**Background**

People who handle small liquid samples lose droplets in the cap and on the walls of microtubes. They need a personal mini centrifuge beside their pipettes to bring the liquid down in runs of 10 to 60 seconds. We plan 20,000 a year. We have assembly and test lines, a toolroom and a machine shop. Our suppliers cover castings, electronics, extrusions, springs, plastics, pressings, rubber, coatings and print.

**Goals**

- Spin eight 1.5 or 2 ml snap-cap tubes at once, with at least 1,750 g at the tips.
- Reach speed within 6 s of the lid closing, and come to rest within 6 s of its opening.
- Cut drive power before the lid's free edge has risen 5 mm.
- One-handed use: the lid frees at 5 to 15 N of thumb force within 3 mm, rises by itself and stays open at 90 degrees or more.
- Closed tubes clear all fixed parts by 3 mm.
- The unit stays put when opposite tubes differ by 0.1 g.
- Five years at 20 runs a day.

**Constraints**

- Tubes: body 10.8 mm, rim 13 x 1.2 mm, length 39 to 40.6 mm, about 3 g full.
- Power comes from our stock adapter: 24 V DC, 30 W, 5.5 x 2.1 mm plug, centre positive.
- At most 190 mm deep, 145 mm wide and 125 mm high with the lid shut, and 500 g without the adapter.
- Wiped with 70% ethanol. Spilt sample must not reach the electrics. The rotor comes off for rinsing with a common hand tool.
- IEC 61010-1 and IEC 61010-2-020 apply.
- Works cost at most 25 euros without the adapter.

The designer's answer:

**What 1,750 g asks of the layout**

The tubes set the machine's size, so I start with them. Eight 13 mm rims need a seat circle of about 22 mm radius: the pitch is 2 x 22 x sin 22.5° = 16.8 mm, which leaves over 3 mm between 13.6 mm seats. About 38 mm of tube hangs below its seat. Tilted 45 degrees from the shaft, the tip runs at 22 + 38 x 0.707 = 49 mm radius. At 6,000 rpm that gives 1.118 x 10⁻⁵ x 4.9 x 6,000² = 1,970 g.

A steeper rotor would be narrower. At 30 degrees from the shaft, on the same seat circle, the tip comes in to 41 mm and the force falls to 1,650 g, which misses the target. Swing-out buckets would put the tips of the longest tubes near 63 mm. With 3 mm of air and a 2 mm cover that is about 136 mm wide, so it would fit, but it needs eight buckets and sixteen pivots, all balanced. I take the fixed 45 degrees.

The rotor is 81 mm across. The motor stands under it and pokes through a deck 56 mm above the bench, with a cone over the hole. An egg-shaped base leaves room in its nose for the board and latch.

A full tube of 3 g with its centre near 37 mm pulls 0.003 x 628² x 0.037 = 44 N. Eight of them put 8 x 44 / 2π = 56 N of hoop tension into the rotor's skirt, about 3 mm thick and over 30 mm² in section. That is under 2 MPa, and the rotor's own mass adds about 1 MPa. Glass-filled nylon bears about 100 MPa when moist and carries this easily, so a machined metal rotor would buy nothing. The nylon is moulded round a brass hub, because a set screw needs a metal thread. The screw stands in a notch of the 3.16 mm shaft. The full shaft above the notch retains the rotor if the screw slackens, and a 1.5 mm hexagon key releases it for rinsing.

**Speed without a controller**

A brushless motor with a driver would hold its speed, but 25 euros does not leave much for electronics. A brushed 24 V motor straight across the adapter settles where air drag matches its torque. Its winding of 20 ohm limits the start to 24 / 20 = 1.2 A, or 29 W, just inside the adapter's 30 W. I estimate 4 s to speed. The price of this choice is that speed follows load: an empty rotor should run about 8% fast.

A finger on the lid works a changeover microswitch. Shut, it feeds the motor. Open, it puts 4.7 ohm across the motor as a brake. With about 20 V of back-EMF, that drives 20 / 24.7 = 0.8 A, and I expect standstill in about 4 s. The switch trips with the lid's nose 1.5 mm up.

**Keeping 44 N off the bench**

One unpaired tube would shake a rigidly mounted rotor with 44 N, and the whole machine weighs 4.2 N. Even a 0.1 g mismatch makes 1.5 N. So motor and rotor float on four hollow silicone grommets. They sit in a bent steel plate 1.5 mm thick, whose wide feet add about 40 g of cheap ballast. I estimate the critical speeds at 27 to 73 Hz, all passed on the way to 100 Hz. Steel sleeves set the squeeze and stop large sway. Thirty-six rubber studs grip the bench.

**A lid that lifts itself and a latch in the wall**

The dome is smoked polycarbonate, 2 mm thick, because it is a guard and the user wants to see the rotor. It turns on a 3 mm stainless pin. A torsion spring of 0.9 mm wire with 13 coils has a rate of 185,000 x 0.9⁴ / (64 x 4.2 x 13) = 35 N mm per radian. Wound 1.9 radians, it gives 66 N mm against about 50 from the lid's weight, so the lid rises when freed. Past upright its weight holds it against a stop at 105 degrees.

A separate slide with its own spring would last longest as a latch, but it adds pieces and handling. I mould the latch into the housing instead: an arm 14 mm wide and at most 1.55 mm thick between two slots. The wall and deck around it are thinned to 1.15 mm so that they bend too. The ridge lies 9.2 mm below the arm's root, so 8 degrees of swing draws it back 1.3 mm, against a bite of 0.95 mm on the lid's bead. The bead has a 45 degree lead-in, so the lid clicks shut without touching the tab.

**Where spilt sample goes**

The cone sheds drips onto the deck. A 2.5 mm kerb under its skirt guards the motor opening, and a 1.2 mm collar guards the shaft hole. The lid finger's opening has to stay open. Below it the switch lever slopes away from the switch, so drops land beside the board.

**Making 20,000 a year**

This volume pays for moulds. Housing, cone and bottom plate are ABS, the lid PC and the rotor PA6-GF30. The moulds ask for even walls, draft and cored posts. In the rotor, an upright groove in each flank of each hole lets two mould halves meet inside tilted holes without eight side cores. The hub is turned, the motor plate comes off a progressive die, the pin is cold headed, the foot ring is moulded NBR and the warning label is die-cut PET. Motor, switches, socket, grommets and screws are bought in.

Assembly starts with the housing. The cone goes on, then the motor on its plate and grommets from below, then the socket and rocker in the back wall, the board, and the bottom plate with its foot ring. After that come the label, the rotor and its set screw, and last the lid, its spring and the pin.

**Check against the brief**

- Eight tubes: met, at 16.8 mm pitch.
- Tip force: 1,970 g worked out at 6,000 rpm. The loaded speed rests on a drag estimate, so to be tested.
- Run-up and stopping: about 4 s each by estimate, to be tested.
- Power cut: met, at 1.5 mm against 5.
- Thumb force: missed. I estimate 4.3 N at about 2 mm of travel. A stiffer arm would carry more stress. The separate slide must replace it after all, with a spring for over 5 N; that also spares the ABS.
- Lid rises and stays open: met, 66 N mm against about 50, and 105 degrees against 90.
- 3 mm clearance: not shown with tolerances. The longest cap hinges, pointing outward, come nearest to the dome at the edge of its raised band. With flatter sides and a band 1 mm narrower they would miss by 0.2 mm. The edge stands 0.5 mm further out and 0.3 mm higher than that, which leaves at least 2.8 + 0.5 = 3.3 mm. Tube tips clear the deck by about 3.5 mm and its label by 3.3. But the set screw's play in the notch, 3.6 - 3 = 0.6 mm, lets the rotor sit 0.3 mm high, while the shaft's end keeps it from sitting low. The notch must be shorter, and the moulding tolerances added up.
- Staying put with 0.1 g difference: to be tested.
- Five years, or 25,000 openings at 250 working days a year: to be tested. The latch arm is the wearing place. I estimate 27 MPa at the slot ends with the tab on its stop, more than ABS bears without end. The motor's maker must confirm brushes for 25,000 starts and 25,000 x 60 / 3,600 = 417 h.
- Tubes and adapter plug: met, with 10.8 mm bodies in 11 mm bores, 13 mm rims in 13.6 mm seats and a 5.5 x 2.1 mm socket, pin positive. Starting power: to be tested. It is 29 W with a 20 ohm winding, but a winding 5% lower would draw 24² / 19 = 30.3 W. The motor's order therefore bars windings under 24² / 30 = 19.2 ohm. The limit must go higher if lock and cut-out draw power during the start.
- Size: met, 170.4 x 130 x 110.5 mm against 190 x 145 x 125. Mass: met, 430 g, which leaves 70 g for slide, lock and cut-out.
- Ethanol wiping and spills: to be tested, above all at the finger's opening and the latch's two 1.7 mm slots, which also lead inside. The slide must do without such slots.
- Rotor removal: met, with the 1.5 mm key.
- Standards: to be tested. The lid is not locked while the rotor coasts, and I would raise that first with the test house. A lock must hold it until the rotor rests, so a press on the slide must cut the drive and switch in the brake, and the lid opens about 4 s later. Whether the dome holds a bursting rotor must be worked out and tested too.
- Cost: not costed. Prices have to be gathered against the 25 euros. The uncontrolled motor and the pressed ballast serve it; slide, lock and cut-out do not.

Three more weak spots remain. There is no imbalance cut-out: one unpaired full tube should tilt the drive 2.6 degrees, and two side by side 2 x cos 22.5° = 1.85 times as much, or 4.8. The tubes would touch the deck at 4.4, and the shaft could meet the cone's hole sooner. A cut-out must stop the drive when it sways too far; its setting has to be tested on run-up. The open lid's stop takes about 6 N, not a hand's full force, and a light push there tips the unit. Feet out to the 190 mm limit, 85 mm behind the shaft, would still let 4.2 x 85 / 210 = 1.7 N tip it at the lid's raised edge, 210 mm up, but with the lock the rotor is at rest by then. Both points stay open: the lid's heels must be stronger, and the test house must rule on the tipping. Screw-cap tubes fit only every second hole.

**A lid that opens on a turning rotor**

The model that follows has no slide, lock or cut-out yet, and all three hold up its release. Still to be worked out are the slide's guide and spring, what moves the lock and tells it that the rotor rests, and how the cut-out senses the sway.

design.py (build123d, millimetres) builds the pieces and their assembly, and ends with product, the parts list, where each made piece names the folder of its shop programs. Its other words: bodies: what moves as one, the first standing still; joins: how the copies of a body hold; joints: a tree, each at 0 in the pose drawn; after: joints that move first; holds_by: the pair that keeps a setting, or hand, or load; flexible: thin and springy; stops: copies that meet at the end of a range; followers: pushed along until they touch; springs: their two ends; order: each copy with the way it comes from, and how far; show: about six seconds of the product at work; along: threaded on before the wire is fixed; pushed: stays until it is moved on; limbs: a latch, tab or flap that bends as part of its piece; yearly: how many are made in a year; spec: the ratings, loads, sizes and flows of such a product; harnesses: wires and cables with their ends, holds and runs, cut to length.

FILE: design.py
import math
from functools import cache

from build123d import *


# One egg-shaped skin covers housing and lid; the rotor's axis is x = y = 0, the nose points to -x
plan = [(-92.5, 0), (-90.5, 17), (-81.5, 35), (-66, 50.5), (-44, 60), (-22, 64), (-2, 65), (18, 63.5), (37, 60), (52, 55.5), (61.5, 49), (64.5, 33), (65, 16), (65, 0)]
crown = 109
nose_form, tail_form, side_form = (0.08, 2.7), (0.21, 7), (0.05, 4)  # lean, and fullness of the dome; its sides clear the tubes' cap hinges by 3
band_rise, band_half, band_draft, band_blend = 1.5, 36.5, 2, 1.2
wall, lid_gap, rim_gap, draft = 2, 0.5, 0.2, 1
skirt_z, ledge_z, tail_z, deck_z = 5.5, 39, 54, 56
seam = [(-76, ledge_z), (-50, 36.5), (-27, 37.5), (2, 53.5), (24, 48.5), (50, tail_z)]  # dip, arch, rise to the hinge
ceiling_z = deck_z - wall

# Hinge
hinge_x, hinge_z, knuckle_r, lid_swing = 63.4, 58, 3.7, 105
knuckles, knuckle_gap, web_t = (11, 28.5, 38), 0.3, 1.6  # half widths: middle, lid's, outer
shelf_x, shelf_z, knuckle_foot_z = 61, 47, 51.5
pin_d, pin_length, pin_point, pin_head = 3, 75, 0.5, (4.5, 1)
knurl_d, knurl_length = 3.15, 5  # the knurl's mean diameter; its crests stand 0.25 over the bore
pin_bore, lid_bore = 3.1, (3.15, 3.45)
heel_length, heel_t, heel_y = 10, 3.5, 18.5

# Lid spring: 66 N mm when shut, against 50 of the lid's weight, and nearly spent when open
wire_d, coil_r, coil_count, coil_pitch, spring_free = 0.9, 2.1, 13, 0.95, 110
spring_leg, spring_arm, spring_crank, crank_r, leg_angle, pocket_r, pocket_half = 11, 6.9, 9, 1.8, 45, 2.8, 7.2

# Latch
arm_half, arm_t, slot_w, arm_root_z, notch_z = 7, 1.55, 1.7, 51, 34.9  # the notch's floor stops the tab
flex_t, flex_half, flex_x = 1.15, 19, -63  # wall and deck round the arm are thinned from inside and bend with it
tab_x, tab_z, tab_t, tab_r = -97, 37.6, 2.2, 4.5
catch_z, catch_half, catch_bite, catch_play, latch_swing = 41.8, 5, 0.95, 0.35, 8
catch_angle = 35  # the catch faces fall as steeply as the ridge does when the tab is pressed
bead_lead = 45  # slope of the lead-in under the lid's bead, which pushes the ridge aside
finger_at, finger_z, finger_play = Location((-81.4, 24.5, 0), -26), 33.5, 0.3
finger_x, finger_root, finger_tip = 2.2, (2.6, 5.8), (1, 3)  # its inner face; thickness and width at the rim and at the tip

# Rotor; its holes are the standard "tube 1.5 hole", for 1.5 and 2 ml tubes
rotor_z = 71  # the neck's end; the rotor's heights count from there
tube_count, tube_d, tube_angle, seat_r, seat_z = 8, 11, 45, 22, 18
spot_d, spot_depth, tube_lead, flank_depth, flank_w = 13.6, 0.2, 0.5, 1.65, 2.4
rotor_r, rotor_rim_r, rotor_rim_z, shoulder_z, rotor_skirt_z = 40.5, 32, 23, 20, 11
dish_z, dish_drop, boss_z, neck_r, dimple_d = 10.5, 4.3, 13.5, 9.25, 3  # the dimple, where the sprue is drilled off
hub_z, hub_d, hub_length, hub_chamfer, hub_groove, set_screw_z, key_d = 1, 13, 10, 1, (11.5, 5.5, 7.5), 3, 3.6
index_x, index_d, index_depth = -4, 2, 2.5  # takes a pin of the rotor's mould, which turns the thread to the key way
bore_d, shaft_d, shaft_flat, flat_length = 3.175, 3.16, 1, 3.6  # 1/8 inch motor shaft

# Motor cover and label
cover_r, cover_top_r, cover_h, cover_hole_r, cover_screw_r = 34, 15.5, 13, 3.5, 21.5
kerb_r, kerb_h, kerb_t, collar_h = 24.3, 2.5, 1.3, 1.2  # keep spills from the deck's openings and from the shaft
label_angle, label_radii, label_nose, label_t = 49, (38, 62), -72.5, 0.2

# Drive; the plate's wide feet are its ballast, and it passes all its critical speeds below 75 Hz to run at 100
motor_d, motor_length, motor_z, motor_boss_d, motor_screw_r, terminal_r = 27.7, 38, 60, 10, 8.5, 10
plate_t, plate_bend_r, plate_leg_y, plate_w, plate_foot, plate_corner_r = 1.5, 1.5, 15, 18, (66, 20, 48), 2
mount_pitch, mount_z, mount_boss_d, sleeve_length, sleeve_d, washer_d, washer_t = (32, 55), 44, 8, 11, 4.5, 12, 0.8
grommet_d, grommet_h, grommet_hole, spring_washer_t = 15, 12, 9, 0.5
plate_z = mount_z - sleeve_length / 2

# Posts, board, back panel and bottom plate
boss_d, pilot_d, board_z = 6, 2.4, 28
board_posts, bottom_posts = [(-62, 26), (-62, -26), (-46.5, 0)], [(-46, 39), (-46, -39), (43, 38), (43, -38)]
board_outline, board_t = [(-42, -30), (-42, 30), (-66, 30), (-74, 18), (-74, -18), (-66, -30)], 1.6
switch_x, switch_size, switch_pitch = 20.1, (12.8, 5.8, 6.5), 5.08
lever_x, lever_knee, lever_t, lever_droop, lever_range = 25.5, 12.5, 0.3, 12, (-3.5, 7)  # it trips at 3.5, with the lid's nose 1.5 up
panel = Plane((61, 0, 24), x_dir=(0, 1, 0), z_dir=(1, 0, math.tan(math.radians(draft))))
panel_size, rocker_y, rocker_tilt, socket_y = (54, 20), -13, 12, 15
clip_at, clip_gap, clip_depth = (24, -13, 32), 2.8, 4
bottom_z, well_d = 6.5, 7
rib_places = (0.12, 0.28, 0.47, 0.53, 0.72, 0.88)  # shares of the way round the skirt

# Inside the bought rocker switch, a sprung plunger in the rocker's stem rides on a see-saw contact blade
stem_d, stem_z, plunger_bore, plunger_d, plunger_length, plunger_nose, plunger_r = 4, -6, 2.7, 2.6, 5, 1.6, 0.8
click_wire, click_d, click_coils, click_free, click_seat_z, click_range = 0.4, 2.5, 8, 7, 2, (-0.2, 0.6)
blade_size, blade_t, blade_tilt, fulcrum_z, switch_floor_z, contact_x, contact_w = (6.4, 4, 4), 0.5, 10, -8.4, -10, 2.5, 0.8

# Foot ring
stud_count, stud_d, stud_inset, ring_w, ring_t, peg_d, peg_every = 36, 5.4, 7, 6.4, 2, 3, 4

UP = (Align.CENTER, Align.CENTER, Align.MIN)
DOWN = (Align.CENTER, Align.CENTER, Align.MAX)


def outline(z, inset):
    """The closed section of the skin at height z, inset inside it."""
    rise = z / (crown - inset)
    nose, tail, side = -plan[0][0], plan[-1][0], max(y for _, y in plan)
    shrink = lambda size, lean, full: (1 - inset / size) * (1 - lean * rise) * math.sqrt(1 - rise**full)
    half = []
    for x, y in plan:
        length, form = (nose, nose_form) if x < 0 else (tail, tail_form)
        corner = math.hypot(x / length, y / side) ** rise**4  # corners round off toward the crown
        half.append((x * shrink(length, *form) / corner, y * shrink(side, *side_form) / corner, z))
    points = half[::-1] + [(x, -y, z) for x, y, z in half[1:-1]]
    return Wire([Edge.make_spline(points, periodic=True, parameters=list(range(len(points) + 1)))])


def nose_x(z, inset):
    return (outline(z, inset) @ 0.5).X


@cache
def skin(inset):
    top = crown - inset
    return Solid.make_loft([*(outline(top * math.sin(math.radians(a)), inset) for a in (0, 12, 24, 35, 45, 54, 62, 70, 77, 84)), Vertex(0, 0, top)])


@cache
def banded(inset):
    """The skin with the raised band that runs from nose to tail."""
    with BuildPart() as body:
        with BuildSketch(Plane.YZ):
            Trapezoid(2 * (band_half - inset), crown + 5, 90 - band_draft, align=(Align.CENTER, Align.MIN))
        extrude(amount=100, both=True)
        add(skin(inset - band_rise), mode=Mode.INTERSECT)
        add(skin(inset))
        fillet(body.edges().sort_by(SortBy.LENGTH)[-2:], band_blend)
    return body.part


def under_seam(lift=0, floor=-1, gap=0):
    """All that lies under the line where lid and housing meet; gap opens that line behind the nose."""
    line = [(x, z + lift + gap * (k > 0)) for k, (x, z) in enumerate(seam)]
    with BuildPart() as body:
        with BuildSketch(Plane.XZ):
            with BuildLine():
                ThreePointArc(line[:3])
                ThreePointArc(line[2:5])
                Polyline(*line[4:], (130, line[-1][1]), (130, floor), (-130, floor), (-130, line[0][1]), line[0])
            make_face()
            fillet([v for v in vertices() if v.X in (seam[2][0], seam[4][0], seam[5][0])], 8 - lift - gap)
        extrude(amount=100, both=True)
    return body.part


def layer(z0, z1):
    return Solid.make_box(300, 300, z1 - z0, Plane((-150, -150, z0)))


def deck(inset, z0, z1):
    with BuildPart() as body:
        add(skin(inset) & layer(z0, z1))
        fillet(body.faces().sort_by(Axis.Z)[-1].edges(), 1)
    return body.part


def latch_window(z0, z1, half):
    return Solid.make_box(50, 2 * half, z1 - z0, Plane((-120, -half, z0)))


deck_inset = wall + lid_gap
arm_x = nose_x(catch_z, deck_inset)
ridge_x = nose_x(catch_z, wall - band_rise) + 0.5
catch_slope = math.tan(math.radians(catch_angle))
bead_x, bead_z = ridge_x + catch_bite, catch_z - catch_play - catch_bite * catch_slope
hinge_at = Location((hinge_x, 0, hinge_z))
spring_at = hinge_at * Rot(Y=-leg_angle)
coil_half = coil_count * coil_pitch / 2
lid_knuckle = knuckles[1] - knuckles[0] - 2 * knuckle_gap
heel_root = (0, (shelf_x - hinge_x) / math.sin(math.radians(lid_swing)))
heel_tip = (heel_length, heel_root[1] + heel_length * math.tan(math.radians(lid_swing - 90)))
mounts = [(sx * mount_pitch[0] / 2, sy * mount_pitch[1] / 2) for sx in (1, -1) for sy in (1, -1)]
cover_screws = [(cover_screw_r, 0), (-cover_screw_r, 0)]
motor_screws = [(0, motor_screw_r), (0, -motor_screw_r)]
tube_places = [Rot(Z=k * 360 / tube_count) * Pos(seat_r, 0, seat_z) * Rot(Y=-tube_angle) for k in range(tube_count)]
stud_line = outline(skirt_z, stud_inset)
studs = [(p.X, p.Y) for p in (stud_line @ ((k + 0.5) / stud_count) for k in range(stud_count))]
pegs = studs[1::peg_every]


def housing_room():
    """The inside of the housing, less the posts, ribs and back panel that stand in it."""
    with BuildPart() as room:
        add(banded(wall) & under_seam(-wall))
        add(deck(deck_inset + wall, skirt_z, ceiling_z))
        with BuildSketch(Plane.XY.offset(panel.origin.Z - panel_size[1] / 2 - wall)):
            with Locations((panel.origin.X - wall + 0.2, 0)):
                Rectangle(20, panel_size[0] + 2 * wall, align=(Align.MIN, Align.CENTER))
        extrude(amount=45, taper=-draft, mode=Mode.SUBTRACT)
        rim = outline(bottom_z + wall, wall)
        with BuildSketch(Plane.XY.offset(bottom_z + wall)):  # ribs that bear on the bottom plate's edge
            with Locations([Location(((rim @ t).X, (rim @ t).Y), (rim % t).get_signed_angle(Vector(1, 0))) for t in rib_places]):
                Rectangle(1, 5)
        extrude(amount=ceiling_z - bottom_z, taper=-0.6 * draft, mode=Mode.SUBTRACT)
        with BuildSketch(Plane.XY.offset(clip_at[2] - clip_depth)), Locations(clip_at[:2]):  # fork that grips the supply wires
            Rectangle(1.4, 7)
        extrude(amount=deck_z - clip_at[2] + clip_depth, taper=-0.6 * draft, mode=Mode.SUBTRACT)
        with BuildSketch(Plane.YZ.offset(clip_at[0])), Locations(clip_at[1:]):
            Circle(clip_gap / 2)
            Rectangle(clip_gap, clip_depth, align=(Align.CENTER, Align.MAX))
        extrude(amount=1.5, both=True)
        for places, d, z in ((mounts, mount_boss_d, mount_z), (bottom_posts, boss_d, mount_z), (board_posts, boss_d, board_z)):
            with Locations([(x, y, z) for x, y in places]):
                Cone(d / 2, d / 2 + (deck_z - z) / 100, deck_z - z, align=UP, mode=Mode.SUBTRACT)
                Cone(pilot_d / 2 + 0.05, pilot_d / 2 + 0.05 - (deck_z - z) / 100, ceiling_z - z, align=UP)
    return room.part


def spring_pocket():
    """The lid spring's room in the middle knuckle, open to the back, and the slot whose edge its leg bears on."""
    back = shelf_x - hinge_x
    edge = (outline(knuckle_foot_z - 2, wall - band_rise) @ 0).X - hinge_x
    floor = edge - (coil_r + wire_d / 2) * math.sqrt(2)
    with BuildPart() as pocket:
        with BuildSketch(Plane.XZ):
            Circle(pocket_r)
            Polygon((0, knuckle_r), (0, 0), (back, 0), (back, knuckle_foot_z - hinge_z), (40, knuckle_foot_z - hinge_z), (40, knuckle_r), align=None)
        extrude(amount=pocket_half, both=True)
        with BuildSketch(Plane.XZ.offset(-pocket_half)):
            Polygon((edge - 1, floor), (40, floor), (40, 0), (edge - floor - 2, 0), (edge - 1, floor + 1), align=None)
        extrude(amount=2 * (pocket_half - coil_half))
    return hinge_at * pocket.part


def panel_cutouts():
    with BuildSketch() as cutouts:
        with Locations((rocker_y, 0)):
            Rectangle(19.2, 13)  # standard cut-out of a 21 x 15 rocker switch
        with Locations((socket_y, 0)):
            Circle(4.1)  # for the socket's M8 x 1 bush
    return cutouts.sketch


def make_housing():
    with BuildPart() as housing:
        add(banded(0) & under_seam(floor=skirt_z))
        add(latch_window(notch_z, deck_z, arm_half + slot_w), mode=Mode.SUBTRACT)
        add(deck(deck_inset, notch_z - 2, deck_z))
        # Shelf across the back, which stops the lid's heels, and three knuckles on it
        for half, z in ((knuckles[2], knuckle_foot_z), (heel_y + 4, shelf_z)):
            with BuildSketch(Plane.XZ):
                Polygon((45, z - 0.5), (shelf_x, z), (shelf_x, tail_z), (45, tail_z), align=None)
            extrude(amount=half, both=True)
        for y0, y1 in ((-knuckles[2], -knuckles[1]), (-knuckles[0], knuckles[0]), knuckles[1:]):
            with BuildSketch(Plane.XZ.offset(-y1)):
                with Locations((hinge_x, hinge_z)):
                    Circle(knuckle_r)
                Polygon((hinge_x - knuckle_r, hinge_z), (hinge_x - knuckle_r, knuckle_foot_z), (shelf_x, knuckle_foot_z), (hinge_x + 2.3, hinge_z - 2.3), align=None)
                with Locations((hinge_x, hinge_z)):
                    Circle(pin_bore / 2, mode=Mode.SUBTRACT)
            extrude(amount=y1 - y0)
        for side in (1, -1):  # a web runs down from each outer knuckle
            with BuildSketch(Plane.XZ.offset(side * (knuckles[2] - web_t / 2))):
                Polygon((hinge_x - 6.5, knuckle_foot_z + 1), (hinge_x - 6, 38), (hinge_x + 1, shelf_z), (hinge_x + 2.3, hinge_z - 2.3), (shelf_x, tail_z), align=None)
            extrude(amount=web_t / 2, both=True)
        add(housing_room(), mode=Mode.SUBTRACT)
        add(spring_pocket(), mode=Mode.SUBTRACT)
        # Latch: tab and pointed catch ridge, on an arm between two slots
        with BuildPart(mode=Mode.PRIVATE) as tab:
            with BuildSketch(Plane((arm_x + wall, 0, tab_z), x_dir=(0, 1, 0), z_dir=(-1, 0, 0))):
                Rectangle(2 * arm_half - 0.1, tab_t)
            extrude(amount=arm_x + wall - tab_x, taper=0.6)
            fillet(tab.faces().sort_by(Axis.X)[0].edges().filter_by(Axis.Z), tab_r)
            fillet([e for e in tab.edges() if e.center().X < arm_x and abs(e.center().Z - tab_z) > 0.5], 0.6)
            with Locations([(tab_x + 2 * k, 0, tab_z + 0.55 + 0.12 * k) for k in (1, 2, 3)]):  # grip lines as steps
                Box(10, 3 * arm_half, tab_t, align=(Align.MAX, Align.CENTER, Align.MIN), mode=Mode.SUBTRACT)
        add(tab.part)
        with BuildSketch(Plane.XZ):
            Polygon((ridge_x, catch_z), (ridge_x + 2, catch_z - 2 * catch_slope), (ridge_x + 3, catch_z + 2.6), align=None)
        extrude(amount=catch_half, both=True)
        with BuildPart(mode=Mode.PRIVATE) as relief:  # the arm's back is flat, so that it is thinnest at the slots
            back = [(nose_x(z, deck_inset + arm_t), z) for z in (notch_z, 46, deck_z)]
            with BuildSketch(Plane.XZ):
                with BuildLine():
                    ThreePointArc(back)
                    Polyline(back[2], (flex_x, deck_z), (flex_x, notch_z), back[0])
                make_face()
            extrude(amount=flex_half, both=True)
            add(deck(deck_inset + flex_t, notch_z + 1, deck_z - flex_t), mode=Mode.INTERSECT)
        add(relief.part, mode=Mode.SUBTRACT)
        with BuildSketch(Plane.YZ.offset(tab_x)), Locations((0, arm_root_z - slot_w / 2)), GridLocations(2 * arm_half + slot_w, 0, 2, 1):
            Circle(slot_w / 2)
            Rectangle(slot_w, arm_root_z - slot_w / 2 - notch_z, align=(Align.CENTER, Align.MAX))
        extrude(amount=25, mode=Mode.SUBTRACT)
        # Opening for the lid's finger
        with Locations(finger_at * Pos(finger_x - finger_root[0] / 2, 0, ledge_z - wall - 1.5)):
            Box(*(size + 2 * finger_play for size in finger_root), 12, align=UP, mode=Mode.SUBTRACT)
        # Kerb under the motor cover
        with Locations((0, 0, deck_z)):
            Cone(kerb_r + kerb_t, kerb_r + kerb_t - 0.1, kerb_h, align=UP)
            Cone(kerb_r, kerb_r + 0.1, kerb_h, align=UP, mode=Mode.SUBTRACT)
        # Way for the motor, and holes for the cover's screws
        with BuildSketch(Plane.XY.offset(deck_z)):
            Circle(motor_d / 2 + 2)
            RectangleRounded(plate_w + 4, 2 * (plate_leg_y + plate_t + 2), 2)
            with Locations(cover_screws):
                Circle(1.25)
        extrude(amount=-wall, mode=Mode.SUBTRACT)
        # Sunk back panel
        with BuildSketch(panel):
            RectangleRounded(*panel_size, 2)
        extrude(amount=10, taper=-2 * draft, mode=Mode.SUBTRACT)
        with BuildSketch(panel):
            add(panel_cutouts())
        extrude(amount=2 * wall, dir=(-1, 0, 0), mode=Mode.SUBTRACT)
    return housing.part


def make_lid():
    with BuildPart() as lid:
        add(banded(0))
        # Two knuckles; their heels meet the housing's shelf when the lid is open
        for side in (1, -1):
            middle = side * (knuckles[0] + knuckles[1]) / 2
            with BuildSketch(Plane.XZ.offset(-middle)), Locations((hinge_x, hinge_z)):
                Circle(knuckle_r)
                Polygon((0, -knuckle_r), (0, 1.5), (-10, 1.5), (-10, -knuckle_r), align=None)
                Polygon(heel_root, heel_tip, (heel_length, heel_tip[1] + heel_t), (0, heel_root[1] + heel_t), align=None)
            extrude(amount=lid_knuckle / 2, both=True)
            with BuildSketch(Plane.XY.offset(hinge_z)), Locations((hinge_x, 0)):
                Polygon((knuckle_r + 0.3, side * knuckles[1]), (heel_length, side * heel_y), (heel_length + 1, side * knuckles[1]), align=None)
            extrude(amount=heel_length, both=True, mode=Mode.SUBTRACT)
            with Locations(hinge_at * Pos(Y=middle) * Rot(X=-90 * side)):
                Cone(lid_bore[0] / 2, lid_bore[1] / 2, lid_knuckle, mode=Mode.SUBTRACT)
        add(banded(wall), mode=Mode.SUBTRACT)
        add(under_seam(gap=rim_gap), mode=Mode.SUBTRACT)
        # Pointed catch bead, with a lead-in under it
        with BuildSketch(Plane.XZ):
            Polygon((bead_x, bead_z), (bead_x - 2, bead_z + 2 * catch_slope), (bead_x - 3, ledge_z), (bead_x - (bead_z - ledge_z) / math.tan(math.radians(bead_lead)), ledge_z), align=None)
        extrude(amount=catch_half, both=True)
        # Finger: its taper finds the opening, its root places the lid's nose over the catch, and its tip presses the lid switch
        for z, x, size in ((finger_z, finger_x - 0.1, finger_tip), (ledge_z, finger_x, finger_root), (ledge_z + 8.5, finger_x + 0.1, (1, finger_root[1] + 0.2))):
            with BuildSketch(Plane(finger_at * Pos(x, 0, z))):
                Rectangle(*size, align=(Align.MAX, Align.CENTER))
        loft(ruled=True)
    return lid.part


def make_hinge_pin():
    with BuildPart() as pin:
        Cylinder(pin_d / 2, pin_length, align=DOWN)
        Cylinder(knurl_d / 2, knurl_length, align=DOWN)
        Cylinder(pin_head[0] / 2, pin_head[1], align=UP)
        chamfer(pin.edges().filter_by(GeomType.CIRCLE).sort_by(Axis.Z)[0], pin_point)
    return pin.part


def make_lid_spring():
    with BuildPart() as spring:
        with BuildSketch(Plane.XZ):
            Circle(coil_r + wire_d / 2 + 0.01)
            Circle(coil_r - wire_d / 2 - 0.01, mode=Mode.SUBTRACT)
        extrude(amount=coil_half + wire_d / 2 + 0.01, both=True)
        with BuildSketch(Plane.YZ), Locations((coil_half, -coil_r)):
            Circle(wire_d / 2)
        extrude(amount=-spring_leg)
        with BuildLine(Plane.XY.offset(-coil_r)):
            FilletPolyline((0, -coil_half), (spring_arm, -coil_half), (spring_arm, -coil_half - spring_crank), radius=crank_r)
        with BuildSketch(Plane.YZ), Locations((-coil_half, -coil_r)):
            Circle(wire_d / 2)
        sweep()
    return spring.part


def dish(z, under=0):
    """The point at height z on the cone that the tubes' rims lie on, or on one so far under it."""
    return seat_r + (z - seat_z + under) / math.tan(math.radians(tube_angle)), z


def make_rotor():
    with BuildPart() as rotor:
        with BuildSketch(Plane.XZ) as half:
            top = [(0, boss_z - 0.3 * dimple_d), (dimple_d / 2, boss_z), (neck_r - 1.5, boss_z), (neck_r - 1, dish_z), dish(dish_z), dish(rotor_rim_z), (rotor_rim_r, rotor_rim_z), (rotor_rim_r + 0.7, shoulder_z), (rotor_r - 0.1, rotor_skirt_z + 1.2)]
            # The skirt's inside runs 0.3 from the tubes, which lean on it at speed
            under = [(rotor_r, rotor_skirt_z), (rotor_r - 3.3, rotor_skirt_z), dish(shoulder_z, dish_drop), dish(dish_z - 3, dish_drop), (neck_r + 0.15, dish_z - 3), (neck_r, 0), (0, 0)]
            Polygon(*top, *under, align=None)
            fillet(half.vertices().group_by(Axis.Y)[-1], 1)
            fillet([v for v in half.vertices() if v.Y in (dish_z, dish_z - 3, shoulder_z) or v.Y == boss_z and v.X > dimple_d], 1.2)
            fillet([v for v in half.vertices() if v.Y == rotor_skirt_z and v.X < rotor_r], 1.5)
        revolve(axis=Axis.Z)
        with Locations(tube_places):
            add(tube_hole(), mode=Mode.SUBTRACT)
        with Locations((0, 0, hub_z)):
            add(hub_blank(), mode=Mode.SUBTRACT)
            Cylinder(hub_d / 2, hub_z, align=DOWN, mode=Mode.SUBTRACT)  # leaves a drip edge round the cover's collar
        with BuildSketch(Plane.YZ.offset(hub_d / 2 - 1)):  # way for the set screw's key
            with Locations((0, hub_z + set_screw_z)):
                Circle(key_d / 2)
        extrude(amount=neck_r, mode=Mode.SUBTRACT)
    return rotor.part


def tube_hole():
    """The bore, its lead-in and a flat seat for the tube's rim."""
    r, spot = tube_d / 2, spot_d / 2
    with BuildPart() as hole:
        with BuildSketch(Plane.XZ), Locations((0, -spot_depth)):
            Polygon((0, -8), (r, -8), (r, -tube_lead), (r + 1.1 * tube_lead, 0), (spot, 0), (spot + 1.7, 1.5), (0, 1.5), align=None)
        revolve(axis=Axis.Z)
        with BuildSketch(Plane(Pos(Z=-flank_depth) * Rot(Y=tube_angle))):  # an upright groove in each flank frees the mould's halves
            SlotOverall(tube_d + 0.5, flank_w, rotation=90)
        extrude(amount=4, both=True)
    return hole.part


def hub_blank():
    d, z0, z1 = hub_groove
    with BuildPart() as blank:
        Cylinder(hub_d / 2, hub_length, align=UP)
        with BuildSketch(Plane.XY.offset(z0)):
            Circle(hub_d / 2)
            Circle(d / 2, mode=Mode.SUBTRACT)
        extrude(amount=z1 - z0, mode=Mode.SUBTRACT)
        chamfer(blank.faces().sort_by(Axis.Z)[-1].edges(), hub_chamfer)
    return blank.part


def make_hub():
    with BuildPart() as hub:
        add(hub_blank())
        Hole(bore_d / 2)
        with BuildSketch(Plane.YZ):
            with Locations((0, set_screw_z)):
                Circle(1.5)  # M3
        extrude(amount=hub_d, mode=Mode.SUBTRACT)
        with Locations((index_x, 0, 0)):
            Cylinder(index_d / 2, index_depth, align=UP, mode=Mode.SUBTRACT)
    return hub.part


def make_motor_cover():
    with BuildPart() as room:
        Cone(cover_r - 2.7, cover_top_r - 0.6, cover_h - wall, align=UP)
        fillet(room.edges().sort_by(Axis.Z)[-1], 1)
        with Locations(cover_screws):  # screw bosses
            Cone(2.3, 2.5, cover_h, align=UP, mode=Mode.SUBTRACT)
    with BuildPart() as cover:
        with BuildSketch(Plane.XZ) as half:
            collar = [(cover_hole_r, cover_h + collar_h), (cover_hole_r + kerb_t - 0.2, cover_h + collar_h), (cover_hole_r + kerb_t, cover_h)]
            Polygon(*collar, (cover_top_r, cover_h), (cover_r, 0.6), (cover_r, 0), (cover_hole_r, 0), align=None)
            fillet(half.vertices().group_by(Axis.Y)[-2].sort_by(Axis.X)[-1], 3)
        revolve(axis=Axis.Z)
        add(room.part, mode=Mode.SUBTRACT)
        with Locations(cover_screws):
            Cylinder(0.9, 6, align=UP, mode=Mode.SUBTRACT)
    return cover.part


def make_motor_plate():
    foot_w, foot_y, end_y = plate_foot
    leg, top, foot = plate_leg_y + plate_t / 2, plate_t / 2, plate_z - motor_z
    with BuildPart() as plate:
        with BuildSketch(Plane.YZ):
            with BuildLine():
                FilletPolyline((-end_y, foot), (-leg, foot), (-leg, top), (leg, top), (leg, foot), (end_y, foot), radius=plate_bend_r + plate_t / 2)
                offset(amount=plate_t / 2, side=Side.BOTH)
            make_face()
        extrude(amount=foot_w, both=True)
        with BuildSketch():
            Rectangle(plate_w, 2 * end_y)
            with GridLocations(0, foot_y + end_y, 1, 2):
                Rectangle(foot_w, end_y - foot_y)
            fillet(vertices(), plate_corner_r)
            Circle(motor_boss_d / 2 + 0.05, mode=Mode.SUBTRACT)
            with Locations(motor_screws):
                Circle(1.6, mode=Mode.SUBTRACT)
            with Locations(mounts):
                Circle(grommet_hole / 2, mode=Mode.SUBTRACT)
        extrude(amount=motor_length, both=True, mode=Mode.INTERSECT)
    return plate.part


def make_bottom_plate():
    with BuildPart() as plate:
        add(section(banded(wall + 0.3), Plane.XY.offset(bottom_z + wall), mode=Mode.PRIVATE))
        extrude(amount=wall, dir=(0, 0, -1))
        with Locations([(x, y, bottom_z) for x, y in bottom_posts]):
            Cone(well_d / 2 + 2.2, well_d / 2 + 1.6, mount_z - bottom_z, align=UP)
            Cone(well_d / 2 + 0.6, well_d / 2, mount_z - bottom_z - wall, align=UP, mode=Mode.SUBTRACT)
            Hole(1.6)
        with BuildSketch(Plane.XY.offset(bottom_z)):
            with Locations(pegs):
                Circle(peg_d / 2)
            with Locations((-60, 0), (0, 0)), GridLocations(5, 0, 6, 1):  # vents under board and motor
                SlotOverall(30, 2, rotation=90)
        extrude(amount=wall, mode=Mode.SUBTRACT)
    return plate.part


def make_foot_ring():
    with BuildPart() as ring:
        with BuildSketch(Plane.XY.offset(bottom_z)):
            add(Pos(Z=-skirt_z) * Face(outline(skirt_z, stud_inset - ring_w / 2), [outline(skirt_z, stud_inset + ring_w / 2)]))
        extrude(amount=ring_t, dir=(0, 0, -1))
        with Locations(studs):
            Cone(stud_d / 2 - 0.1, stud_d / 2 + 0.1, bottom_z - ring_t, align=UP)
        fillet(ring.edges().group_by(Axis.Z)[0], 0.6)
        with Locations([(x, y, bottom_z) for x, y in pegs]):
            Cylinder(peg_d / 2, wall, align=UP)
            with Locations((0, 0, wall)):
                Cone(peg_d / 2 + 0.5, peg_d / 2 - 0.5, 2.5, align=UP)
    return ring.part


def make_label():
    inner, outer = ([Vector(-r, 0).rotate(Axis.Z, s * label_angle) for s in (1, -1)] for r in label_radii)
    with BuildPart() as label:
        with BuildSketch():
            with BuildLine():
                ThreePointArc(inner[0], (-label_radii[0], 0), inner[1])
                ThreePointArc(outer[0], (label_nose, 0), outer[1])
                Line(inner[0], outer[0])
                Line(inner[1], outer[1])
            make_face()
            fillet(vertices(), 0.5)
        extrude(amount=label_t, dir=(0, 0, 1))
    return label.part


def make_board():
    with BuildPart() as board:
        with BuildSketch():
            Polygon(*board_outline, align=None)
            with Locations(board_posts):
                Circle(1.6, mode=Mode.SUBTRACT)
        extrude(amount=board_t)
    return board.part


# Bought parts
def make_motor():
    with BuildPart() as motor:
        Cylinder(motor_d / 2, motor_length, align=DOWN)
        fillet(motor.edges().filter_by(GeomType.CIRCLE), 1)
        with Locations((0, 0, 2.5)):
            Cylinder(motor_boss_d / 2, motor_length + 5, align=DOWN)
        with Locations([(0, y, -motor_length) for y in (terminal_r, -terminal_r)]):
            Box(2.8, 0.5, 4, align=DOWN)
        with Locations(motor_screws):
            Cylinder(1.5, 4, align=DOWN, mode=Mode.SUBTRACT)  # M3
        Hole(bore_d / 2 + 0.01)
    return motor.part


def make_motor_shaft():
    # The set screw's tip stands in a notch; the full shaft above it keeps the rotor on even if the screw slackens
    reach = rotor_z + hub_z + hub_length - motor_z
    with BuildPart() as shaft:
        with Locations((0, 0, reach)):
            Cylinder(shaft_d / 2, reach + motor_length + 3, align=DOWN)
        with Locations((shaft_flat + 1, 0, reach - hub_length + set_screw_z)):
            Box(2, shaft_d, flat_length, mode=Mode.SUBTRACT)
    return shaft.part


def make_lid_switch():
    length, width, height = switch_size
    with BuildPart() as switch:
        with Locations((switch_x, 0, 0)):
            Box(length, width, height, align=UP)
        with Locations((switch_x + 1.5, 0, height)):
            Box(1.2, 2.9, lever_z - 0.45 - board_z - height, align=UP)
        with Locations((lever_x, 0, height)), GridLocations(0, 5, 1, 2):
            Box(2, 0.8, 1.6, align=UP)
    return switch.part


def make_switch_lever():
    # Its outer half always falls toward the tip, so that drops from the opening land beside the board
    with BuildPart() as lever:
        Box(lever_x - lever_knee, 4, lever_t, align=(Align.MAX, Align.CENTER, Align.CENTER))
        with Locations(Pos(lever_knee - lever_x, 0, lever_t / 2) * Rot(Y=-lever_droop)):
            Box(lever_knee + 0.4, 4, lever_t, align=(Align.MAX, Align.CENTER, Align.MAX))
        Cylinder(0.3, 4.1, rotation=(90, 0, 0))
    return lever.part


def make_power_switch():
    with BuildPart() as switch:
        Box(21, 15, 2, align=UP)
        Box(19, 12.8, 11, align=DOWN)
        with BuildSketch(Plane.XZ):
            Polygon((-10.1, -wall), (-9.5, -8), (9.5, -8), (10.1, -wall), align=None)
        extrude(amount=2.5, both=True)
        with Locations((0, 0, -11)), GridLocations(7, 0, 2, 1):
            Box(0.8, 4.8, 6, align=DOWN)
        with Locations((0, 0, -2.5)):
            Box(15.6, 10.4, 5, align=UP, mode=Mode.SUBTRACT)
        Cylinder(1.05, 12, rotation=(90, 0, 0), mode=Mode.SUBTRACT)
        # The blade's well: one lug ends in the knife edge and the other in the fixed contact, opposite a rest; all are one with the case
        with Locations((0, 0, switch_floor_z)):
            Box(blade_size[0] + 2, blade_size[1] + 0.4, -switch_floor_z, align=UP, mode=Mode.SUBTRACT)
            with GridLocations(2 * contact_x, 0, 2, 1):
                Box(contact_w, 3, fulcrum_z - switch_floor_z - (contact_x + contact_w / 2) * math.tan(math.radians(blade_tilt)), align=UP)
        with BuildSketch(Plane.XZ):
            Polygon((-0.6, switch_floor_z), (0.6, switch_floor_z), (0, fulcrum_z), align=None)
        extrude(amount=blade_size[1] / 2, both=True)
    return switch.part


def make_rocker():
    with BuildPart() as rocker:
        with BuildSketch(Plane.XZ):
            Polygon((-7.3, -1), (7.3, -1), (7.3, 1.5), (6.3, 4.4), (0, 3.4), (-6.3, 4.4), (-7.3, 1.5), align=None)
        extrude(amount=5, both=True)
        Cylinder(1, 11.8, rotation=(90, 0, 0))
        with Locations((0, 0, stem_z)):
            Cylinder(stem_d / 2, -stem_z, align=UP)
            Cylinder(plunger_bore / 2, click_seat_z - stem_z, align=UP, mode=Mode.SUBTRACT)
    return rocker.part


def make_plunger():
    tip, nose = (0, -plunger_length), (plunger_r, plunger_r - plunger_length)
    with BuildPart() as plunger:
        with BuildSketch(Plane.XZ):
            with BuildLine():
                Polyline(tip, (0, 0), (plunger_d / 2, 0), (plunger_d / 2, plunger_nose - plunger_length), nose)
                RadiusArc(nose, tip, plunger_r)
            make_face()
        revolve(axis=Axis.Z)
    return plunger.part


def make_contact_blade():
    # The rocker's stem stands between its upturned ends, and forces it over if the contacts stick
    length, width, height = blade_size
    with BuildPart() as blade:
        Box(length, width, height, align=UP)
        with Locations((0, 0, blade_t)):
            Box(length - 2 * blade_t, width, height, align=UP, mode=Mode.SUBTRACT)
    return blade.part


def make_socket():
    with BuildPart() as socket:
        Cylinder(5, 2, align=UP)
        Cylinder(4, 8, align=DOWN)
        Cylinder(3.25, 9, align=DOWN)
        with Locations((0, 0, -9)), GridLocations(5, 0, 2, 1):
            Box(0.5, 2.5, 4, align=DOWN)
        with BuildSketch(Plane.XY.offset(2)):  # for a 5.5 x 2.1 barrel plug
            Circle(2.85)
            Circle(1, mode=Mode.SUBTRACT)
        extrude(amount=-9, mode=Mode.SUBTRACT)
    return socket.part


def make_socket_nut():
    with BuildPart() as nut:
        with BuildSketch():
            RegularPolygon(6.5, 6, major_radius=False)
            Circle(4, mode=Mode.SUBTRACT)
        extrude(amount=4)
    return nut.part


def make_ring(outer, bore, height):
    with BuildPart() as ring:
        Cylinder(outer / 2, height, align=UP)
        Hole(bore / 2)
    return ring.part


def make_isolator():
    # Two hollow cones; the waist stands 1.25 off the sleeve and stops the drive there. Drawn free: boss and washer squeeze it by 1
    r, end, face = grommet_d / 2, grommet_h / 2, plate_t / 2
    outside = [(grommet_hole / 2, 0), (grommet_hole / 2, face), (r, face), (r, 2.5), (mount_boss_d / 2, end), (sleeve_d / 2, end)]
    inside = [(sleeve_d / 2, end - 1), (3.8, end - 1), (r - 0.9, 2.2), (r - 0.9, face + 0.9), (grommet_hole / 2 - 1, face + 0.9), (grommet_hole / 2 - 1, 0)]
    with BuildPart() as grommet:
        with BuildSketch(Plane.XZ):
            Polygon(*outside, *inside, align=None)
            mirror(about=Plane.XZ)
        revolve(axis=Axis.Z)
    return grommet.part


def make_screw(d, length, head_d, head_h):
    with BuildPart() as screw:
        Cylinder(head_d / 2, head_h, align=UP)
        fillet(screw.edges().sort_by(Axis.Z)[-1], head_h / 2)
        Cylinder(d / 2, length, align=DOWN)
        with Locations((0, 0, head_h)), PolarLocations(0, 2, angular_range=180):
            Box(d, d / 4, head_h / 2, align=DOWN, mode=Mode.SUBTRACT)
    return screw.part


def make_set_screw():
    with BuildPart() as screw:
        Cylinder(1.5, 5, align=DOWN)
        chamfer(screw.edges().sort_by(Axis.Z)[0], 0.35)
        with BuildSketch():
            RegularPolygon(0.75, 6, major_radius=False)
        extrude(amount=-2, mode=Mode.SUBTRACT)
    return screw.part

rocker_at = panel.location * Pos(rocker_y, 0, 0)
stem_at = rocker_at * Rot(Y=-rocker_tilt)
blade_at = rocker_at * Pos(Z=fulcrum_z) * Rot(Y=blade_tilt)
plunger_reach = plunger_r - (fulcrum_z * math.cos(math.radians(blade_tilt)) + blade_t + plunger_r) / math.cos(math.radians(rocker_tilt + blade_tilt))
plunger_at = stem_at * Pos(Z=plunger_length - plunger_reach)
click_fitted = click_seat_z + plunger_reach - plunger_length
socket_at = panel.location * Pos(socket_y, 0, 0)
lever_z = finger_z + (lever_knee - finger_x + 0.1) * math.tan(math.radians(lever_droop)) - lever_t / 2
lever_at = finger_at * Pos(lever_x, 0, lever_z)
washer_z = mount_z - sleeve_length - washer_t

if __name__ == "__main__":
    upward = Rot(X=180)
    isolator, sleeve, washer = make_isolator(), make_ring(sleeve_d, 3.2, sleeve_length), make_ring(washer_d, 3.2, washer_t)
    spring_washer = make_ring(7, 3.2, spring_washer_t)
    motor_screw, cover_screw = make_screw(3, 5, 5.6, 2.4), make_screw(2.2, 6.5, 4.2, 1.8)
    case_screw, mount_screw = make_screw(2.9, 9.5, 5.5, 2.4), make_screw(2.9, 19, 5.5, 2.4)
    assembly = Compound(children=[
        Location() * make_housing(),  # Housing-1
        Location() * make_lid(),  # Lid-1
        hinge_at * Pos(Y=knuckles[2]) * Rot(X=-90) * make_hinge_pin(),  # Hinge pin-1
        spring_at * make_lid_spring(),  # Lid spring-1
        Pos(Z=rotor_z) * make_rotor(),  # Rotor-1
        Pos(Z=rotor_z + hub_z) * make_hub(),  # Hub-1
        Pos(shaft_flat + 5, 0, rotor_z + hub_z + set_screw_z) * Rot(Y=90) * make_set_screw(),  # Set screw-1
        Pos(Z=deck_z) * make_motor_cover(),  # Motor cover-1
        *[Pos(x, y, ceiling_z) * upward * cover_screw for x, y in cover_screws],  # Cover screw
        Pos(Z=deck_z) * make_label(),  # Label-1
        Pos(Z=motor_z) * make_motor(),  # Motor-1
        Pos(Z=motor_z) * make_motor_shaft(),  # Motor shaft-1
        Pos(Z=motor_z) * make_motor_plate(),  # Motor plate-1
        *[Pos(x, y, motor_z + plate_t) * spring_washer for x, y in motor_screws],  # Spring washer
        *[Pos(x, y, motor_z + plate_t + spring_washer_t) * motor_screw for x, y in motor_screws],  # Motor screw
        *[Pos(x, y, plate_z) * isolator for x, y in mounts],  # Isolator
        *[Pos(x, y, mount_z - sleeve_length) * sleeve for x, y in mounts],  # Spacer
        *[Pos(x, y, washer_z) * washer for x, y in mounts],  # Washer
        *[Pos(x, y, washer_z) * upward * mount_screw for x, y in mounts],  # Mount screw
        Pos(Z=board_z - board_t) * make_board(),  # Board-1
        *[Pos(x, y, board_z - board_t) * upward * case_screw for x, y in board_posts],  # Board screw
        finger_at * Pos(Z=board_z) * make_lid_switch(),  # Lid switch-1
        lever_at * make_switch_lever(),  # Switch lever-1
        rocker_at * make_power_switch(),  # Power switch-1
        stem_at * make_rocker(),  # Rocker-1
        plunger_at * make_ring(click_d, click_d - 2 * click_wire, click_fitted),  # Plunger spring-1
        plunger_at * make_plunger(),  # Plunger-1
        blade_at * make_contact_blade(),  # Contact blade-1
        socket_at * make_socket(),  # Socket-1
        socket_at * Pos(Z=-wall - 4) * make_socket_nut(),  # Socket nut-1
        Location() * make_bottom_plate(),  # Bottom plate-1
        *[Pos(x, y, mount_z - wall) * upward * case_screw for x, y in bottom_posts],  # Bottom screw
        Location() * make_foot_ring(),  # Foot ring-1
    ])


def copies(name, count):
    return [f"{name}-{k + 1}" for k in range(count)]


def put(names, way, travel):
    return {"put": names, "from": list(way), "travel": travel}


def lug(copy, place, x, z):
    return {"on": copy, "by": "solder", "at": (place * Pos(x, 0, z)).position, "out": -behind}


above, below, behind = (0, 0, 1), (0, 0, -1), panel.z_dir
motor_unit = "brushed DC motor 27.7 x 38, two M3 at 17, 3.175 shaft with a notch, 24 V 10 W rated input, 20 ohm and never under 19.2, 6000 rpm loaded, with PTC against stalling"
lid_switch_unit = "microswitch 12.8 x 5.8 with long formed lever, 0.25 N, changeover, 3 A, board pins"
power_switch_unit = f"snap-in rocker switch 21 x 15, 6 A, 4 N; its plunger's spring: wire {click_wire}, free length {click_free}, {click_coils} active coils, 3.4 N/mm"
product = {
    "name": "Mini centrifuge, 6000 rpm",
    "yearly": 20000,
    "pieces": {
        "Housing": {"folder": "housing", "material": "ABS", "finish": "white plastic"},
        "Lid": {"folder": "lid", "material": "PC", "finish": "#4a4a4a clear"},
        "Hinge pin": {"folder": "hinge_pin", "material": "stainless steel 304", "finish": "stainless steel"},
        "Lid spring": {"folder": "lid_spring", "material": "stainless spring steel 301", "finish": "stainless steel", "flexible": True},
        "Rotor": {"folder": "rotor", "material": "PA6-GF30", "finish": "black plastic"},
        "Hub": {"folder": "hub", "material": "brass C360", "finish": "brass"},
        "Motor cover": {"folder": "motor_cover", "material": "ABS", "finish": "#2a2a2a plastic"},
        "Label": {"folder": "label", "material": "PET", "finish": "#e3d21c plastic"},
        "Motor plate": {"folder": "motor_plate", "material": "steel DC01", "finish": "zinc steel"},
        "Board": {"folder": "board", "material": "FR4", "finish": "green"},
        "Bottom plate": {"folder": "bottom_plate", "material": "ABS", "finish": "black plastic"},
        "Foot ring": {"folder": "foot_ring", "material": "rubber NBR", "finish": "black rubber"},
        "Motor": {"bought": motor_unit, "material": "steel", "finish": "zinc steel", "grams": 72, "threads": [{"male": False, "d": 3, "pitch": 0.5, "from": [x, y, 0], "to": [x, y, -4]} for x, y in motor_screws]},
        "Motor shaft": {"bought": motor_unit, "material": "steel", "finish": "steel", "grams": 4},
        "Lid switch": {"bought": lid_switch_unit, "material": "PBT", "finish": "black plastic", "grams": 0.6},
        "Switch lever": {"bought": lid_switch_unit, "material": "stainless steel", "finish": "stainless steel", "grams": 0.2},
        "Power switch": {"bought": power_switch_unit, "material": "PA6", "finish": "black plastic", "grams": 3},
        "Rocker": {"bought": power_switch_unit, "material": "PA6", "finish": "black plastic", "grams": 1},
        "Plunger": {"bought": power_switch_unit, "material": "acetal (POM)", "finish": "white plastic", "grams": 0.03},
        "Plunger spring": {"bought": power_switch_unit, "material": "spring steel", "finish": "steel", "grams": 0.07},
        "Contact blade": {"bought": power_switch_unit, "material": "brass C260", "finish": "silver", "grams": 0.2},
        "Socket": {"bought": "JACK 5.5x2.1"},
        "Socket nut": {"bought": "ISO4035 M8x1"},
        "Isolator": {"bought": "hollow silicone damping grommet 15 x 12, bore 4.5, for a 9 hole, 30 Shore A, 6 N/mm", "material": "silicone", "finish": "black rubber", "grams": 0.8},
        "Spacer": {"bought": "steel spacer 4.5 x 3.2 x 11", "material": "steel", "finish": "zinc steel", "grams": 0.7},
        "Washer": {"bought": "steel mudguard washer 3.2 x 12 x 0.8", "material": "steel", "finish": "zinc steel", "grams": 0.7},
        "Set screw": {"bought": "ISO4026 M3x5"},  # with a nylon locking patch
        "Spring washer": {"bought": "DIN137 M3"},
        "Motor screw": {"bought": "ISO7045 M3x5"},
        "Cover screw": {"bought": "TAPPING 2.2x6.5"},
        "Mount screw": {"bought": "TAPPING 2.9x19"},
        "Board screw": {"bought": "TAPPING 2.9x9.5"},
        "Bottom screw": {"bought": "TAPPING 2.9x9.5"},
    },
    "bodies": {"base": ["Housing-1"], "lid": ["Lid-1"], "rotor": ["Rotor-1", "Hub-1", "Set screw-1", "Motor shaft-1"], "lever": ["Switch lever-1"],
               "rocker": ["Rocker-1", "Plunger spring-1"], "plunger": ["Plunger-1"], "blade": ["Contact blade-1"]},
    "joins": [["Hinge pin-1", "Housing-1", "press"], ["Rotor-1", "Hub-1", "overmould"], ["Label-1", "Housing-1", "glue"], ["Lid switch-1", "Board-1", "solder"],
              ["Power switch-1", "Housing-1", "snap"], ["Foot ring-1", "Bottom plate-1", "snap"]],
    # The arm bends along its length: 2.7 mm at the tab draws the ridge back 1.3 and meets the notch's floor; a hinge at its root
    "limbs": [{"name": "latch", "of": "Housing-1", "box": [[tab_x - 1, -arm_half - 0.5, notch_z + 0.5], [-75, arm_half + 0.5, arm_root_z]],
               "at": [nose_x(arm_root_z, deck_inset + arm_t / 2), 0, arm_root_z], "axis": [0, -1, 0], "range": [0, latch_swing]}],
    "joints": [
        # The lid snaps past the catch, which holds it until the tab is pressed; the spring lifts it and its weight holds it open. It is not locked while the rotor turns
        {"name": "lid", "type": "hinge", "on": "base", "moves": "lid", "at": hinge_at.position, "axis": [0, 1, 0], "range": [0, lid_swing], "holds_by": ["Lid-1", "Housing-1"]},
        {"name": "spin", "type": "hinge", "on": "base", "moves": "rotor", "at": [0, 0, motor_z], "axis": [0, 0, 1]},
        {"name": "power", "type": "hinge", "on": "base", "moves": "rocker", "at": rocker_at.position, "axis": panel.y_dir, "range": [0, 2 * rocker_tilt], "holds_by": ["Plunger-1", "Contact blade-1"]},
        {"name": "click", "type": "slide", "on": "rocker", "moves": "plunger", "at": plunger_at.position, "axis": Plane(stem_at).z_dir, "range": click_range},
        {"name": "contact", "type": "hinge", "on": "base", "moves": "blade", "at": blade_at.position, "axis": -panel.y_dir, "range": [0, 2 * blade_tilt]},
        {"name": "interlock", "type": "hinge", "on": "base", "moves": "lever", "at": lever_at.position, "axis": Plane(finger_at).y_dir, "range": lever_range},
    ],
    "stops": [{"joint": "lid", "at": 0, "between": ["Lid-1", "Housing-1"]}, {"joint": "lid", "at": lid_swing, "between": ["Lid-1", "Housing-1"]}],
    "followers": [{"joint": "interlock", "between": ["Switch lever-1", "Lid-1"], "toward": 1},
                  {"joint": "latch", "between": ["latch", "Lid-1"], "toward": -1},
                  {"joint": "contact", "between": ["Contact blade-1", "Rocker-1"], "pushed": True},
                  {"joint": "click", "between": ["Plunger-1", "Contact blade-1"], "toward": -1}],
    "springs": [{"copy": "Lid spring-1", "from": ["base", (spring_at * Pos(-spring_leg, coil_half, -coil_r)).position],
                 "to": ["lid", (spring_at * Pos(spring_arm, -coil_half - spring_crank, -coil_r)).position]},
                {"copy": "Plunger spring-1", "from": ["plunger", plunger_at.position], "to": ["rocker", (stem_at * Pos(Z=click_seat_z)).position]}],
    "harnesses": [
        {"name": "Supply", "after": "Board screw-3",
         "ends": {"board": {"board": "Board-1", "ref": "J1"}, "sleeve": lug("Socket-1", socket_at, 2.5, -13), "out": lug("Power switch-1", rocker_at, -3.5, -17)},
         "holds": {"clip": {"by": "glue", "on": "Housing-1", "at": clip_at, "along": [-1, 0, 0]}},
         "runs": [["out", 22, "clip"], {"via": ["sleeve", 52, [36, 8, 33], "clip"], "cover": "shrink"}, ["clip", 76, [0, -22, 20], "board"]],
         "wires": [["VIN", "out.1", "board.1", "AWG22 red", 1.2], ["GND", "sleeve.1", "board.3", "AWG22 black", 1.2]]},
        {"name": "Switch link", "after": "Power switch-1",
         "ends": {"pin": lug("Socket-1", socket_at, -2.5, -13), "in": lug("Power switch-1", rocker_at, 3.5, -17)},
         "runs": [{"via": ["pin", 38, [34, 2, 20], "in"], "cover": "shrink"}],
         "wires": [["24V", "pin.1", "in.1", "AWG22 red", 1.2]]},
        # Soldered and tied to the can on the bench, so that only the loop to the board flexes
        {"name": "Motor leads", "after": "Motor screw-2",
         "ends": {"board": {"board": "Board-1", "ref": "J2", "after": "Board screw-3"},
                  **{name: {"on": "Motor-1", "by": "solder", "at": [-1.4, y, motor_z - motor_length - 3], "out": [-1, 0, 0]} for name, y in (("plus", terminal_r), ("minus", -terminal_r))}},
         "holds": {"can": {"tie": "Motor-1", "at": [-motor_d / 2 - 1.4, 0, 30], "along": [0, 0, 1]}},
         "runs": [["plus", 27, [-13, 6, 18], "can"], ["minus", 27, [-13, -6, 18], "can"], ["can", 42, [-22, 4, 43], "board"]],
         "wires": [["MOTOR", "board.1", "plus.1", "AWG22 red", 1.2], ["GND", "board.2", "minus.1", "AWG22 black", 1.2]]},
    ],
    "spec": {
        "size": [170, 130, 110.5], "grams": 430, "volts": 24, "watts": 30, "rpm": 6000, "rcf": 2000, "meets": ["water", "ethanol"],  # rcf at the tubes' tips, 50 from the axis
        "mates": [["Rotor-1", "tube 1.5 hole"]],
        "loads": [{"joint": "latch", "newtons": 15}],
        "acts": [
            {"act": "press release tab", "joint": "latch", "from": 0, "to": latch_swing, "grip": "Housing-1", "at": [tab_x + 2, 0, tab_z + 0.6], "hold": "Bottom plate-1",
             "by": ["latch"], "curve": [[0, 0], [5.4, 4.3], [8, 6.4]], "source": "worked"},
            {"act": "open lid", "joint": "lid", "after": {"latch": latch_swing}, "from": 1, "to": lid_swing, "grip": "Lid-1", "at": [nose_x(ledge_z, -band_rise), 0, ledge_z + 0.5], "hold": "Housing-1",
             "by": ["Lid spring-1", ["Lid-1", "Hinge pin-1"], "bought microswitch"], "curve": [[1, -0.35], [1.2, -0.1], [30, -0.08], [75, -0.14], [104, -0.19], [105, 0.2]], "source": "worked"},
            {"act": "turn rotor to a hole", "joint": "spin", "after": {"lid": lid_swing}, "from": 0, "to": 360 / tube_count, "grip": "Rotor-1", "at": [-rotor_rim_r + 2, 0, rotor_z + rotor_rim_z], "hold": "Housing-1",
             "by": ["brushes and cogging of the bought motor"], "curve": [[0, 0], [5, 3], [45, 2]], "source": "estimated for such a motor"},
            {"act": "tube into hole", "mate": "tube 1.5", "from": 38, "to": 0, "grip": "Rotor-1", "at": (Pos(Z=rotor_z) * tube_places[0]).position, "hold": "Rotor-1",
             "by": ["sliding fit"], "curve": [[38, 0], [1, 0.1], [0, 1]], "source": "notes: under 2 N"},
            {"act": "lid latch", "joint": "lid", "from": lid_swing, "to": 0, "grip": "Lid-1", "at": [nose_x(104, -band_rise), 0, 104], "hold": "Housing-1",
             "by": ["Lid spring-1", "latch", ["Lid-1", "Housing-1"], "bought microswitch"], "curve": [[105, 0.3], [75, 0.2], [30, 0.12], [3, 0.15], [0.75, 0.5], [0.2, 10], [0.1, 0.5], [0, 10]], "source": "worked"},
            {"act": "switch on", "joint": "power", "from": 0, "to": 2 * rocker_tilt, "grip": "Rocker-1", "at": (stem_at * Pos(5, 0, 4.2)).position, "hold": "Housing-1",
             "by": ["Plunger spring-1", ["Plunger-1", "Contact blade-1"]], "curve": [[0, 0], [0.5, 4], [11, 2.7], [16, 0], [22, -1.5], [24, 3]], "source": "worked"},
            {"act": "switch off", "joint": "power", "from": 2 * rocker_tilt, "to": 0, "grip": "Rocker-1", "at": (stem_at * Pos(-5, 0, 4.2)).position, "hold": "Housing-1",
             "by": ["Plunger spring-1", ["Plunger-1", "Contact blade-1"]], "curve": [[24, 0], [23.5, 4], [13, 2.7], [8, 0], [2, -1.5], [0, 3]], "source": "worked"},
            {"act": "tube from hole", "mate": "tube 1.5", "from": 0, "to": 38, "grip": "Rotor-1", "at": (Pos(Z=rotor_z) * tube_places[0]).position, "hold": "Rotor-1",
             "by": ["sliding fit"], "curve": [[0, 0.5], [2, 0.1], [38, 0.03]], "source": "notes: under 2 N"},
        ],
    },
    "order": [
        put(["Housing-1"], above, 60),
        put(["Motor cover-1"], above, 20),
        put(copies("Cover screw", 2), below, 60),
        {"group": "drive", "steps": [put(["Motor plate-1"], above, 30), put(["Motor-1", "Motor shaft-1"], below, 50), put(copies("Spring washer", 2), above, 25),
                                     put(copies("Motor screw", 2), above, 25), put(copies("Isolator", 4), above, 10), put(copies("Spacer", 4), above, 10)]},
        put(["@drive"], below, 85),
        put(copies("Washer", 4), below, 40),
        put(copies("Mount screw", 4), below, 50),
        put(["Socket-1"], behind, 25),
        {"put": ["Socket nut-1"], "path": [behind * -12, [0, 0, -35]]},
        put(["Power switch-1", "Rocker-1", "Plunger spring-1", "Plunger-1", "Contact blade-1"], behind, 25),
        {"group": "supply", "steps": [put(["Board-1"], above, 10), put(["Lid switch-1", "Switch lever-1"], above, 10)]},
        put(["@supply"], below, 45),
        put(copies("Board screw", 3), below, 40),
        {"group": "bottom", "steps": [put(["Bottom plate-1"], above, 10), put(["Foot ring-1"], below, 15)]},
        put(["@bottom"], below, 45),
        put(copies("Bottom screw", 4), below, 55),
        put(["Label-1"], above, 20),
        # The rotor is moulded round the hub, not pushed onto it
        {"group": "rotor", "steps": [put(["Hub-1"], above, 10), put(["Rotor-1"], above, 20)]},
        put(["@rotor"], above, 20),
        put(["Set screw-1"], (1, 0, 0), 45),
        put(["Lid-1"], above, 70),
        put(["Lid spring-1"], (1, 0, 0.3), 25),
        put(["Hinge pin-1"], (0, 1, 0), 85),
    ],
    "show": [{"move": {"latch": latch_swing}, "seconds": 0.3}, {"move": {"lid": lid_swing}, "seconds": 1.2}, {"move": {"latch": 0}, "seconds": 0.2}, {"move": {"lid": 0}, "seconds": 1.2},
             {"move": {"power": 2 * rocker_tilt}, "seconds": 0.3}, {"move": {"spin": 2880}, "seconds": 3, "steady": True}],
}
